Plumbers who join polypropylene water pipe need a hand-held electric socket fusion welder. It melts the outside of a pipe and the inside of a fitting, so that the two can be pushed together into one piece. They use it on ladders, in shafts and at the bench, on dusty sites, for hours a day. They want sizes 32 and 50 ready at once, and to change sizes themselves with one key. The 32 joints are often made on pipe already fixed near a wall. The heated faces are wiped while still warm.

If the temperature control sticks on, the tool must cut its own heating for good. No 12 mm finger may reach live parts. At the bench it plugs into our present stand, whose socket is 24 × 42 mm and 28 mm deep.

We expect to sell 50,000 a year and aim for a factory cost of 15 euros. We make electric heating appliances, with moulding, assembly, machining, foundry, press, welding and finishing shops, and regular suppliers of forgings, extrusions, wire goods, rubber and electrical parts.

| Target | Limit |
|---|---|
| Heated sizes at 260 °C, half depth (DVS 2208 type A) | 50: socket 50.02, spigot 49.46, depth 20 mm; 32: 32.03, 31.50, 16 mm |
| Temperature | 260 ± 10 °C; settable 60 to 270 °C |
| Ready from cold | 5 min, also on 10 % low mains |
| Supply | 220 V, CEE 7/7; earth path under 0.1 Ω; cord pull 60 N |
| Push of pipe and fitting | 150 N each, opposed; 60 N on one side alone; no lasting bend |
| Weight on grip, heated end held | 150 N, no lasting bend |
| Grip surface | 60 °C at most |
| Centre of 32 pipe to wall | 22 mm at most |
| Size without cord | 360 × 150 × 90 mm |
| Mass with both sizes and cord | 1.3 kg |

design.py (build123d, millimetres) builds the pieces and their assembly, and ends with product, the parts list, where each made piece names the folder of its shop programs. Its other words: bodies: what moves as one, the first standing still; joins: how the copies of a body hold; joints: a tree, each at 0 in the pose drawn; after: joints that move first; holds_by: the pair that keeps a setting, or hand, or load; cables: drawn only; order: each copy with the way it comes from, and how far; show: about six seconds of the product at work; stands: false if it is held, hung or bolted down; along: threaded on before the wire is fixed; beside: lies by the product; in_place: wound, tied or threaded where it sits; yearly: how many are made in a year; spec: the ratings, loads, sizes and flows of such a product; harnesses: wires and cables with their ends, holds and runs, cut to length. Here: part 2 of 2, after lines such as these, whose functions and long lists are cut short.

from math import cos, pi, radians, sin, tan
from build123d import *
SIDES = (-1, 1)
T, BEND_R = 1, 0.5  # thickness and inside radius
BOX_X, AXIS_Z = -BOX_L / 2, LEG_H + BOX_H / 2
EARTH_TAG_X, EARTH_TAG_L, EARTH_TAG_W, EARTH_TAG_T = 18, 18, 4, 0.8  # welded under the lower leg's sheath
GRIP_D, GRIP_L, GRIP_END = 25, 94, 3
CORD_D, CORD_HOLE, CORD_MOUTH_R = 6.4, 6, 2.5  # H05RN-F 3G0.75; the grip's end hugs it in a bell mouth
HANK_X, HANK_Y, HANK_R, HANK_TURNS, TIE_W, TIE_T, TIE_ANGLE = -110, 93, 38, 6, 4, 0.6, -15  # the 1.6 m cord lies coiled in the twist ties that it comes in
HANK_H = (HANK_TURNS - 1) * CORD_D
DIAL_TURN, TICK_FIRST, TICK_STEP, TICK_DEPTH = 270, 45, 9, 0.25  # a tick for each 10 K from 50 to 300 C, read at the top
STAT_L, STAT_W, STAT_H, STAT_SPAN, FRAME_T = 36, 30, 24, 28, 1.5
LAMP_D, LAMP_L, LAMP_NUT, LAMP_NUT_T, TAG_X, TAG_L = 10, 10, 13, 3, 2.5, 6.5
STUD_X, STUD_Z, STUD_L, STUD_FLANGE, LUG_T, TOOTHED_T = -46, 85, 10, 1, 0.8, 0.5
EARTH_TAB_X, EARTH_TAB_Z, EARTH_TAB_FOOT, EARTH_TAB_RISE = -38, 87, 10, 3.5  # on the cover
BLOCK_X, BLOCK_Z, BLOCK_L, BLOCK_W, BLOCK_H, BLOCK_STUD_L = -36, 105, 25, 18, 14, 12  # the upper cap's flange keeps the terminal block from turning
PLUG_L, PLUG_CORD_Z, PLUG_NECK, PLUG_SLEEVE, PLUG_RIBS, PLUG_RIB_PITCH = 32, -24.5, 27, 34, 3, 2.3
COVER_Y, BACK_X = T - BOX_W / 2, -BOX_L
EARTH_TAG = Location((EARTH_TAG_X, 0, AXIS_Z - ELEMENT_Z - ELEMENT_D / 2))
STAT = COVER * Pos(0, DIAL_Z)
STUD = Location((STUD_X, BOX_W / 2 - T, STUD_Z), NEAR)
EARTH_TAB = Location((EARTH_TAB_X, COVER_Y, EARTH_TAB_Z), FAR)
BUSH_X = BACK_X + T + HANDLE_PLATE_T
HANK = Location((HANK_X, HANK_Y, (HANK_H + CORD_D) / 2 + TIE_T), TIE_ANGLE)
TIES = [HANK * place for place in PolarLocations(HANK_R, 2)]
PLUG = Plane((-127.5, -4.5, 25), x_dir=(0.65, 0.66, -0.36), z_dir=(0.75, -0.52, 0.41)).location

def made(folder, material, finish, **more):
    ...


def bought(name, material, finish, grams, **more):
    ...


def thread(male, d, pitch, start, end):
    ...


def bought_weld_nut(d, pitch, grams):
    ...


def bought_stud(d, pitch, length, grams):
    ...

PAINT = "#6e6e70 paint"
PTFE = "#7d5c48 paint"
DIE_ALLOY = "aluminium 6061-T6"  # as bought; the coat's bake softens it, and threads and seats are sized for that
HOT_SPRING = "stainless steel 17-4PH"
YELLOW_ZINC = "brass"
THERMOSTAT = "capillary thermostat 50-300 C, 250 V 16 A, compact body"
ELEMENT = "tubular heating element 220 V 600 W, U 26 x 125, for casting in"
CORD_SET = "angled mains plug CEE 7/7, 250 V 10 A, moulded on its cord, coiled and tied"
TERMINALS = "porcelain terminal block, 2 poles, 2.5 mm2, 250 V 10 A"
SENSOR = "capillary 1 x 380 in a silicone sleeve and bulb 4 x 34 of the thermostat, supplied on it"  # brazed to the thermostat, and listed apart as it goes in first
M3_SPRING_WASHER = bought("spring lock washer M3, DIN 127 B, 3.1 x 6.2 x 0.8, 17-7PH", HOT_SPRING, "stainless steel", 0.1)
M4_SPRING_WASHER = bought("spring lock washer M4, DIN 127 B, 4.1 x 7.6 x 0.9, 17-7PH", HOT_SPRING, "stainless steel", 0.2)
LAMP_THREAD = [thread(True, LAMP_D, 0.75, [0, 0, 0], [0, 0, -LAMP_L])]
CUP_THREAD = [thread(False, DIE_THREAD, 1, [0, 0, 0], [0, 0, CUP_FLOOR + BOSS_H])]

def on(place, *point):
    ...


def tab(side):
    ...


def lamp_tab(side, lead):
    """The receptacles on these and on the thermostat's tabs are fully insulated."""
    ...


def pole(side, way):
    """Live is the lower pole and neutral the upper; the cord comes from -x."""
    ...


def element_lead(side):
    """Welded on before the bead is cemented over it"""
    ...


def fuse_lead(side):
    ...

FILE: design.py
def earth_ring(layer, out):
    """The bonds' ring lies lowest on the stud, and the cord's own ring on it."""
    return {"on": "Earth stud-1", "by": "ring M4", "at": on(STUD, 0, 0, STUD_FLANGE + layer * LUG_T), "out": out, "row": [0, -1, 0], "fitted_in_place": True}


def hank_point(halves):
    """A point of the coiled cord, so many half turns after it enters the first tie."""
    return on(HANK * Rot(0, 0, 180 * halves), HANK_R, 0, HANK_H / 2 - CORD_D * (halves // 2))


HANK_HOLDS = {f"tie {i}": {"by": f"Cord tie-{i % 2 + 1}", "at": hank_point(i), "along": list(Plane(TIES[i % 2]).y_dir)} for i in range(2 * HANK_TURNS)}
HANK_WAY = [step for i in range(1, 2 * HANK_TURNS) for step in (round(pi * HANK_R), hank_point(i - 0.5), f"tie {i}")]
HOT_WIRE, FUSE_WIRE = "0.75 mm2 nickel-plated mica-glass", "0.5 mm2 nickel-plated mica-glass"  # heater wire: mica tape under a glass braid, good to 450 C
LAMP_WIRE, AMPS = "0.25 mm2 silicone", 2.7

product = {
    "name": "Socket fusion welder for plastic pipe",
    "yearly": 50000,
    "pieces": {
        "Shell": made("shell", "steel DC01", PAINT),
        "End cap": made("end_cap", "steel DC01", PAINT),
        "Leg": made("leg", "steel DC01", PAINT),
        "Handle plate": made("handle_plate", "structural steel S355", PAINT),
        "Backing plate": made("backing_plate", "structural steel S355", PAINT),
        "Keeper": made("keeper", "steel DC01", "zinc steel"),
        "Handle tube": made("handle_tube", "mild steel S235", PAINT),
        "Cover": made("cover", "steel DC01", PAINT),
        "Pad": made("pad", "mica sheet", "#7a3038 plastic"),
        "Shield": made("shield", "structural steel S355", "zinc steel"),
        "Heater plate": made("heater_plate", "aluminium A356", "aluminium"),
        "Spigot 50": made("spigot_50", DIE_ALLOY, PTFE),
        "Spigot 32": made("spigot_32", DIE_ALLOY, PTFE),
        "Cup 50": made("cup_50", DIE_ALLOY, PTFE, threads=CUP_THREAD),
        "Cup 32": made("cup_32", DIE_ALLOY, PTFE, threads=CUP_THREAD),
        "Grip": made("grip", "TPE", "black rubber"),
        "Knob": made("knob", "PA6", "black plastic"),
        "Element": bought(ELEMENT, "stainless steel 321", "stainless steel", 34),
        "Element bead": bought(ELEMENT, "ceramic", "white", 0.8),
        "Element pin": bought(ELEMENT, "steel, nickel-plated", "steel", 0.3),
        "Element tag": bought(ELEMENT, "stainless steel 304", "stainless steel", 0.4),
        "Thermal fuse": bought("thermal fuse 360 C, 250 V 10 A, insulated ceramic cartridge 6 x 20, with mica-glass leads", "ceramic", "white", 1.5),
        "Knob spring": bought("barbed knob spring for a 6 mm D spindle, 9 long", "spring steel", "blackened steel", 0.4, flexible=True),
        "Thermostat frame": bought(THERMOSTAT, "zinc steel", "zinc steel", 10, threads=[thread(False, 4, 0.7, [s * STAT_SPAN / 2, 0, 0], [s * STAT_SPAN / 2, 0, -FRAME_T]) for s in SIDES]),
        "Thermostat body": bought(THERMOSTAT, "ceramic", "white", 32),
        "Thermostat spindle": bought(THERMOSTAT, "zinc steel", "zinc steel", 6),
        "Thermostat sensor": bought(SENSOR, "stainless steel 304", "stainless steel", 4, flexible=True),
        "Capillary sleeve": bought(SENSOR, "silicone", "white", 1),
        "Red lamp": bought("panel indicator lamp 10 mm, neon, 230 V AC, red, with 2.8 push-on tabs", "PC", "#d01824 plastic", 3, threads=LAMP_THREAD),
        "Green lamp": bought("panel indicator lamp 10 mm, neon, 230 V AC, green, with 2.8 push-on tabs", "PC", "#0c9068 plastic", 3, threads=LAMP_THREAD),
        "Lamp nut": bought("panel nut M10 x 0.75", "PA6", "black plastic", 0.3, threads=[thread(False, LAMP_D, 0.75, [0, 0, 0], [0, 0, LAMP_NUT_T])]),
        "Cord bush": bought("strain relief bushing, hole 12 x 10.8, round cord 6.2 to 6.8", "PA6", "black plastic", 1.4),
        "Plug": bought(CORD_SET, "PVC", "black plastic", 31),
        "Plug pin": bought(CORD_SET, "brass, nickel plated", "nickel", 3),
        "Plug earth eye": bought(CORD_SET, "brass, nickel plated", "nickel", 0.8),
        "Plug earth strip": bought(CORD_SET, "brass, nickel plated", "nickel", 0.5),  # one with the eye inside the plug
        "Cord tie": bought(CORD_SET, "PVC", "black plastic", 0.3),
        "Terminal block": bought(TERMINALS, "porcelain", "white", 10),
        "Terminal": bought(TERMINALS, "brass, nickel plated", "nickel", 1.3),
        "Block stud": bought_stud(3, 0.5, BLOCK_STUD_L, 0.6),
        "Block spring washer": M3_SPRING_WASHER,
        "Block nut": {"bought": "ISO4032 M3"},
        "Earth tab": bought("weld tab 6.3 x 0.8, DIN 46244, cranked", "mild steel S235", "steel", 1),
        "Earth stud": bought_stud(4, 0.7, STUD_L, 0.9),
        "Earth lock washer": bought("toothed lock washer DIN 6798 A M4", "spring steel", "zinc steel", 0.1),
        "Earth nut": {"bought": "ISO4032 M4"},
        "Weld nut": bought_weld_nut(3, 0.5, 0.8),
        "Front weld nut": bought_weld_nut(4, 0.7, 1.1),
        "Flange spring washer": M4_SPRING_WASHER,
        "Flange screw": {"bought": "ISO7045 M4x10"},
        "Thermostat screw": {"bought": "ISO7045 M4x6"},
        "Plate screw": {"bought": "ISO7045 M4x20", "finish": YELLOW_ZINC},
        "Plate spring washer": M4_SPRING_WASHER,
        "Plate nut": {"bought": "ISO4032 M4"},
        "Keeper screw": {"bought": "ISO7045 M3x8"},
        "Keeper spring washer": M3_SPRING_WASHER,
        "Die screw": {"bought": "ISO4762 M6x30", "material": "stainless steel 304", "finish": "stainless steel"},  # A2: half the mismatch in growth that plain steel has
        "Die spring washer": bought("spring lock washer M6, DIN 127 B, 6.1 x 11.8 x 1.6, 17-7PH", HOT_SPRING, "blackened steel", 0.9),
        "Cover screw": bought("countersunk cross-recess screw ISO 7046 M3 x 6, yellow zinc", "steel", YELLOW_ZINC, 0.4, threads=[thread(True, 3, 0.5, [0, 0, -T], [0, 0, -5.2])]),
    },
    "bodies": {"tool": ["Shell-1"], "dial": ["Thermostat spindle-1", "Knob spring-1", "Knob-1"]},
    "joins": [
        ["End cap-1", "Shell-1", "weld"], ["End cap-2", "Shell-1", "weld"], ["Handle plate-1", "Shell-1", "weld"], ["Backing plate-1", "Shell-1", "weld"],  # spot welds through the laps
        *[[f"Weld nut-{i}", f"End cap-{2 - i % 2}", "weld"] for i in range(1, 5)], *[[f"Front weld nut-{i}", "Backing plate-1", "weld"] for i in range(1, 5)], ["Earth tab-1", "Cover-1", "weld"],  # projection welds
        ["Leg-1", "End cap-1", "weld"], ["Handle tube-1", "Handle plate-1", "weld"],  # fillet welds
        ["Earth stud-1", "Shell-1", "weld"], ["Block stud-1", "Shell-1", "weld"],  # stud welds
        ["Heater plate-1", "Element-1", "overmould"],  # cast in; seals, beads and tag go on the element afterwards
        ["Grip-1", "Handle tube-1", "press"],  # stretched on
        ["Knob-1", "Knob spring-1", "press"], ["Knob spring-1", "Thermostat spindle-1", "press"],  # by the spring's barbs, and by its tongue
        ["Cord bush-1", "Handle plate-1", "snap"],
    ],
    "joints": [{"name": "dial", "type": "hinge", "on": "tool", "moves": "dial", "at": list(STAT.position), "axis": [0, 1, 0], "range": [0, DIAL_TURN],
                "holds_by": ["Thermostat spindle-1", "Thermostat body-1"]}],  # the friction and both end stops are inside the thermostat
    "harnesses": [  # live, fuse, thermostat, element, neutral; green lamp (heating) across the element, red (ready) across the contacts, both dark once the fuse opens
        {"name": "Mains", "after": "Block nut-1",
         "ends": {"plug": {"on": "Plug-1", "drawn": "Plug-1", "by": "mould", "at": on(PLUG, 0, PLUG_SLEEVE, PLUG_CORD_Z), "out": list(Plane(PLUG).y_dir)},
                  "strip": {"by": "strip", "at": [BUSH_X + 9, 0, AXIS_Z], "along": [1, 0, 0], "fitted_in_place": True},
                  "live": pole(-1, -1), "neutral": pole(1, -1), "earth": {**earth_ring(1, [0, 0, -1]), "after": "Flange screw-4"}},
         "holds": {"grip": {"by": "Grip-1", "at": [BACK_X - GRIP_L + 2, 0, AXIS_Z], "along": [1, 0, 0.22]},
                   "bush": {"by": "Cord bush-1", "at": [BUSH_X, 0, AXIS_Z], "along": [1, 0, 0]}, **HANK_HOLDS},
         "runs": [["plug", 120, [-143, 38, 58], [-127, 50, 61], [-95, 65, 46], "tie 0", *HANK_WAY, 182, [-172, 58, 4], [-193, 33, 12], [-202, 13, 36], [-190, 3, 64], "grip", 95, "bush", 9, "strip"],
                  ["strip", 48, [-51, 3, 84], [-54, 6, 92], [-58, 11, 97], [-54, 16, 97], "live"],
                  ["strip", 66, [-51, -2, 85], [-55, -3, 94], [-60, 2, 105], [-60, 11, 112], [-54, 16, 113], "neutral"],
                  ["strip", 100, [-52, 6, 80], [-57, 11, 77], [-61, 9, 66], [-61, 7, 52], [-59, 14, 45], [-51, 19, 50], [-46, 19, 63], "earth"]],  # the longest core
         "cables": [{"kind": "3x0.75 rubber mains cable H05RN-F", "d": CORD_D, "from": "plug", "to": "strip",
                     "cores": [["L", "L", "1", "brown", AMPS], ["N", "N", "2", "blue", AMPS], ["PE", "PE", "3", "green-yellow", 0]]}],
         "wires": [["L", "strip.1", "live.1", "0.75 mm2 brown", AMPS], ["N", "strip.2", "neutral.1", "0.75 mm2 blue", AMPS], ["PE", "strip.3", "earth.1", "0.75 mm2 green-yellow"]]},
        {"name": "Earth bonds", "after": "Flange screw-4",
         "ends": {"stud": earth_ring(0, [1, 0, 0]), "cover": {"on": "Earth tab-1", "by": "spade 6.3", "at": on(EARTH_TAB, 0, 0, EARTH_TAB_RISE), "out": [1, 0, 0], "row": [0, 0, 1]},
                  "sheath": {"on": "Element tag-1", "by": "weld", "at": on(EARTH_TAG, 0, 0, -EARTH_TAG_T / 2), "out": [-1, 0, 0], "after": "Heater plate-1"}},
         "runs": [["stud", 70, [-20, 18, 81], [-10, 13, 71], [-7, 4, 66], [1, 1, 66], "sheath"],
                  ["stud", 120, [-24, 19, 78], [-15, 17, 62], [-11, 6, 52], [-11, -9, 56], [-11, -15, 70], [-14, -17, 84], "cover"]],
         "wires": [["PE", "stud.1", "sheath.1", HOT_WIRE + " green-yellow"], ["PE", "stud.1", "cover.1", "0.75 mm2 PTFE green-yellow"]]},
        {"name": "Neutral", "after": "Flange screw-4", "ends": {"block": pole(1, 1), "element": element_lead(1), "green": lamp_tab(1, 1)},  # both wires in one twin ferrule
         "runs": [["block", 62, [-16, 14, 110], [-11, 7, 99], [-5, 1, 93], [4, 0, 93], "element"],
                  ["block", 80, [-16, 15, 117], [-11, 9, 123], [-13, -2, 124], [-20, 0, 120], [-20, 8, 114], [-21, 6, 106], "green"]],
         "wires": [["N", "block.1", "element.1", HOT_WIRE + " blue", AMPS], ["N", "block.1", "green.1", LAMP_WIRE + " blue", 0.001]]},
        {"name": "Switched live", "after": "Flange screw-4", "ends": {"load": tab(1), "element": element_lead(-1), "green": lamp_tab(1, -1), "red": lamp_tab(-1, 1)},
         "runs": [["load", 105, [-22, -2, 97], [-15, -7, 101], [-9, -14, 98], [-7, -15, 85], [-8, -11, 72], [-6, -3, 68], [1, -1, 68], "element"],
                  ["load", 44, [-29, 1, 97], [-33, 3, 106], [-29, 5, 114], [-25, 10, 111], [-26, 6, 104.5], "green"],
                  ["green", 30, [-29, 6, 104.5], [-40, 6, 104.5], "red"]],
         "wires": [["SL", "load.1", "element.1", HOT_WIRE + " white", AMPS], ["SL", "load.1", "green.1", LAMP_WIRE + " black", 0.002], ["SL", "green.1", "red.1", LAMP_WIRE + " black", 0.001]]},
        {"name": "Live", "after": "Thermal fuse-1", "ends": {"block": pole(-1, 1), "fuse": fuse_lead(1)},
         "runs": [["block", 78, [-16, 13, 94], [-10, 4, 87], [0, 1, 84.5], "fuse"]], "wires": [["L", "block.1", "fuse.1", FUSE_WIRE + " white", AMPS]]},
        {"name": "Fused live", "after": "Thermal fuse-1", "ends": {"fuse": fuse_lead(-1), "line": tab(-1), "red": lamp_tab(-1, -1)},
         "runs": [["line", 140, [-40, -2, 97], [-35, -4, 105], [-31, -7, 115], [-20, -8, 116], [-13, -4, 106], [-11, -2, 92], [-4, -1, 85], "fuse"],
                  ["line", 44, [-47, -3, 96], [-54, -5, 104], [-55, 2, 112], [-51, 8, 109], [-48, 5, 104.5], "red"]],
         "wires": [["FL", "fuse.1", "line.1", FUSE_WIRE + " white", AMPS], ["FL", "line.1", "red.1", LAMP_WIRE + " red", 0.001]]}],
    "order": [
        {"put": ["Shell-1"]},
        {"group": "front", "steps": [{"put": ["Backing plate-1"]}, {"put": [f"Front weld nut-{i}" for i in range(1, 5)], "from": [-1, 0, 0], "travel": 10}]},
        {"put": ["@front"], "path": [[-20, 0, 0], [0, -60, 0]]},
        {"put": ["Earth stud-1", "Block stud-1"], "from": [0, -1, 0], "travel": 50},
        {"put": ["Handle plate-1"], "from": [0, 0, 1], "travel": 80},
        {"group": "floor", "steps": [{"put": ["End cap-1"]}, {"put": ["Weld nut-1", "Weld nut-3"], "from": [0, 1, 0], "travel": 10}]},
        {"put": ["@floor"], "from": [0, 0, -1], "travel": 20},
        {"group": "roof", "steps": [{"put": ["End cap-2"]}, {"put": ["Weld nut-2", "Weld nut-4"], "from": [0, 1, 0], "travel": 10}]},
        {"put": ["@roof"], "from": [0, 0, 1], "travel": 20},
        {"put": ["Leg-1"], "from": [0, 0, -1], "travel": 10},
        {"put": ["Handle tube-1"], "from": [-1, 0, 0], "travel": 10},
        {"put": ["Grip-1"], "from": [-1, 0, 0], "travel": 100},
        {"put": ["Plug-1", "Plug pin-1", "Plug pin-2", "Plug earth eye-1", "Plug earth strip-1", "Cord tie-1", "Cord tie-2"], "from": [0, -1, 0], "travel": 180},  # it comes on the cord, which is fed in through the grip now
        {"put": ["Cord bush-1"], "path": [[20, 0, 0], [0, -40, 0]]},  # from inside, as the tube hides its seat; the head takes the cord's pull
        {"put": ["Terminal block-1", "Terminal-1", "Terminal-2"], "from": [0, -1, 0], "travel": 50},
        {"put": ["Block spring washer-1"], "from": [0, -1, 0], "travel": 50},
        {"put": ["Block nut-1"], "from": [0, -1, 0], "travel": 50},
        {"put": ["Pad-1"], "from": [1, 0, 0], "travel": 10},
        {"group": "heater", "steps": [
            {"put": ["Element-1", "Element bead-1", "Element bead-2", "Element pin-1", "Element pin-2", "Element tag-1"]},
            {"put": ["Heater plate-1"], "from": [1, 0, 0], "travel": 140},  # poured round the element, not slid on
            {"put": ["Shield-1"], "from": [0, -1, 0], "travel": 20},
            {"put": ["Shield-2"], "from": [0, 1, 0], "travel": 20},
            {"put": ["Plate spring washer-1", "Plate spring washer-2"], "from": [0, -1, 0], "travel": 20},
            {"put": ["Plate screw-1", "Plate screw-2"], "from": [0, -1, 0], "travel": 40},
            {"put": ["Plate nut-1", "Plate nut-2"], "from": [0, 1, 0], "travel": 20}]},
        {"put": ["@heater"], "from": [1, 0, 0], "travel": 20},
        {"put": [f"Flange spring washer-{i}" for i in range(1, 5)], "from": [1, 0, 0], "travel": 160},
        {"put": [f"Flange screw-{i}" for i in range(1, 5)], "from": [1, 0, 0], "travel": 170},
        {"put": ["Earth lock washer-1"], "from": [0, -1, 0], "travel": 50},
        {"put": ["Earth nut-1"], "from": [0, -1, 0], "travel": 50},
        {"put": ["Thermal fuse-1"], "path": [[-80, 0, 0], [0, -40, 0]]},  # from inside the box, through the pad; it is changed the same way
        {"put": ["Thermostat sensor-1", "Capillary sleeve-1"], "in_place": "threaded"},  # the bulb likewise, while the panel is held beside the box
        {"put": ["Keeper-1"], "from": [0, 1, 0], "travel": 30},
        {"put": ["Keeper spring washer-1"], "from": [0, 1, 0], "travel": 30},
        {"put": ["Keeper screw-1"], "from": [0, 1, 0], "travel": 30},
        {"group": "panel", "steps": [
            {"put": ["Cover-1"]},
            {"put": ["Earth tab-1"], "from": [0, 1, 0], "travel": 20},
            {"put": ["Red lamp-1", "Green lamp-1"], "from": [0, -1, 0], "travel": 20},
            {"put": ["Lamp nut-1", "Lamp nut-2"], "from": [0, 1, 0], "travel": 20},
            {"put": ["Thermostat frame-1", "Thermostat body-1", "Thermostat spindle-1"], "from": [0, 1, 0], "travel": 40},
            {"put": ["Thermostat screw-1", "Thermostat screw-2"], "from": [0, -1, 0], "travel": 30}]},
        {"put": ["@panel"], "from": [0, -1, 0], "travel": 45},
        {"put": [f"Cover screw-{i}" for i in range(1, 5)], "from": [0, -1, 0], "travel": 30},
        {"group": "knob", "steps": [{"put": ["Knob-1"]}, {"put": ["Knob spring-1"], "from": [0, 1, 0], "travel": 25}]},
        {"put": ["@knob"], "from": [0, -1, 0], "travel": 30},
        {"put": ["Cup 50-1", "Cup 32-1"], "from": [0, 1, 0], "travel": 30},
        {"put": ["Spigot 50-1", "Spigot 32-1"], "from": [0, -1, 0], "travel": 50},
        {"put": ["Die spring washer-1", "Die spring washer-2"], "from": [0, -1, 0], "travel": 30},
        {"put": ["Die screw-1", "Die screw-2"], "from": [0, -1, 0], "travel": 70},
    ],
    "show": [{"move": {"dial": 234}, "seconds": 2.5}, {"light": True, "seconds": 2}, {"move": {"dial": 0}, "seconds": 1.5}],
    "beside": ["Cord tie-1", "Cord tie-2"],
    "stands": False,  # held by its grip
    "spec": {"volts": 220, "watts": 600, "hot": {"Element-1": 350, "Heater plate-1": 300}, "size": [322, None, 130],
             "work": [{"drive": "dial", "by": "finger", "out": "dial", "travel": DIAL_TURN}],
             "loads": [{"on": "Spigot 50-1", "newtons": 150, "way": [0, 1, 0]}, {"on": "Cup 50-1", "newtons": 150, "way": [0, -1, 0]}, {"on": "Cup 32-1", "newtons": 60, "way": [0, -1, 0]},
                       {"on": "Grip-1", "newtons": 150, "way": [0, 0, -1]}],
             "mates": [["Cup 50-1", "DVS 2208 pipe 50"], ["Cup 32-1", "DVS 2208 pipe 32"], ["Spigot 50-1", "DVS 2208 socket 50"], ["Spigot 32-1", "DVS 2208 socket 32"], ["Plug-1", "CEE 7/7"]]},
}
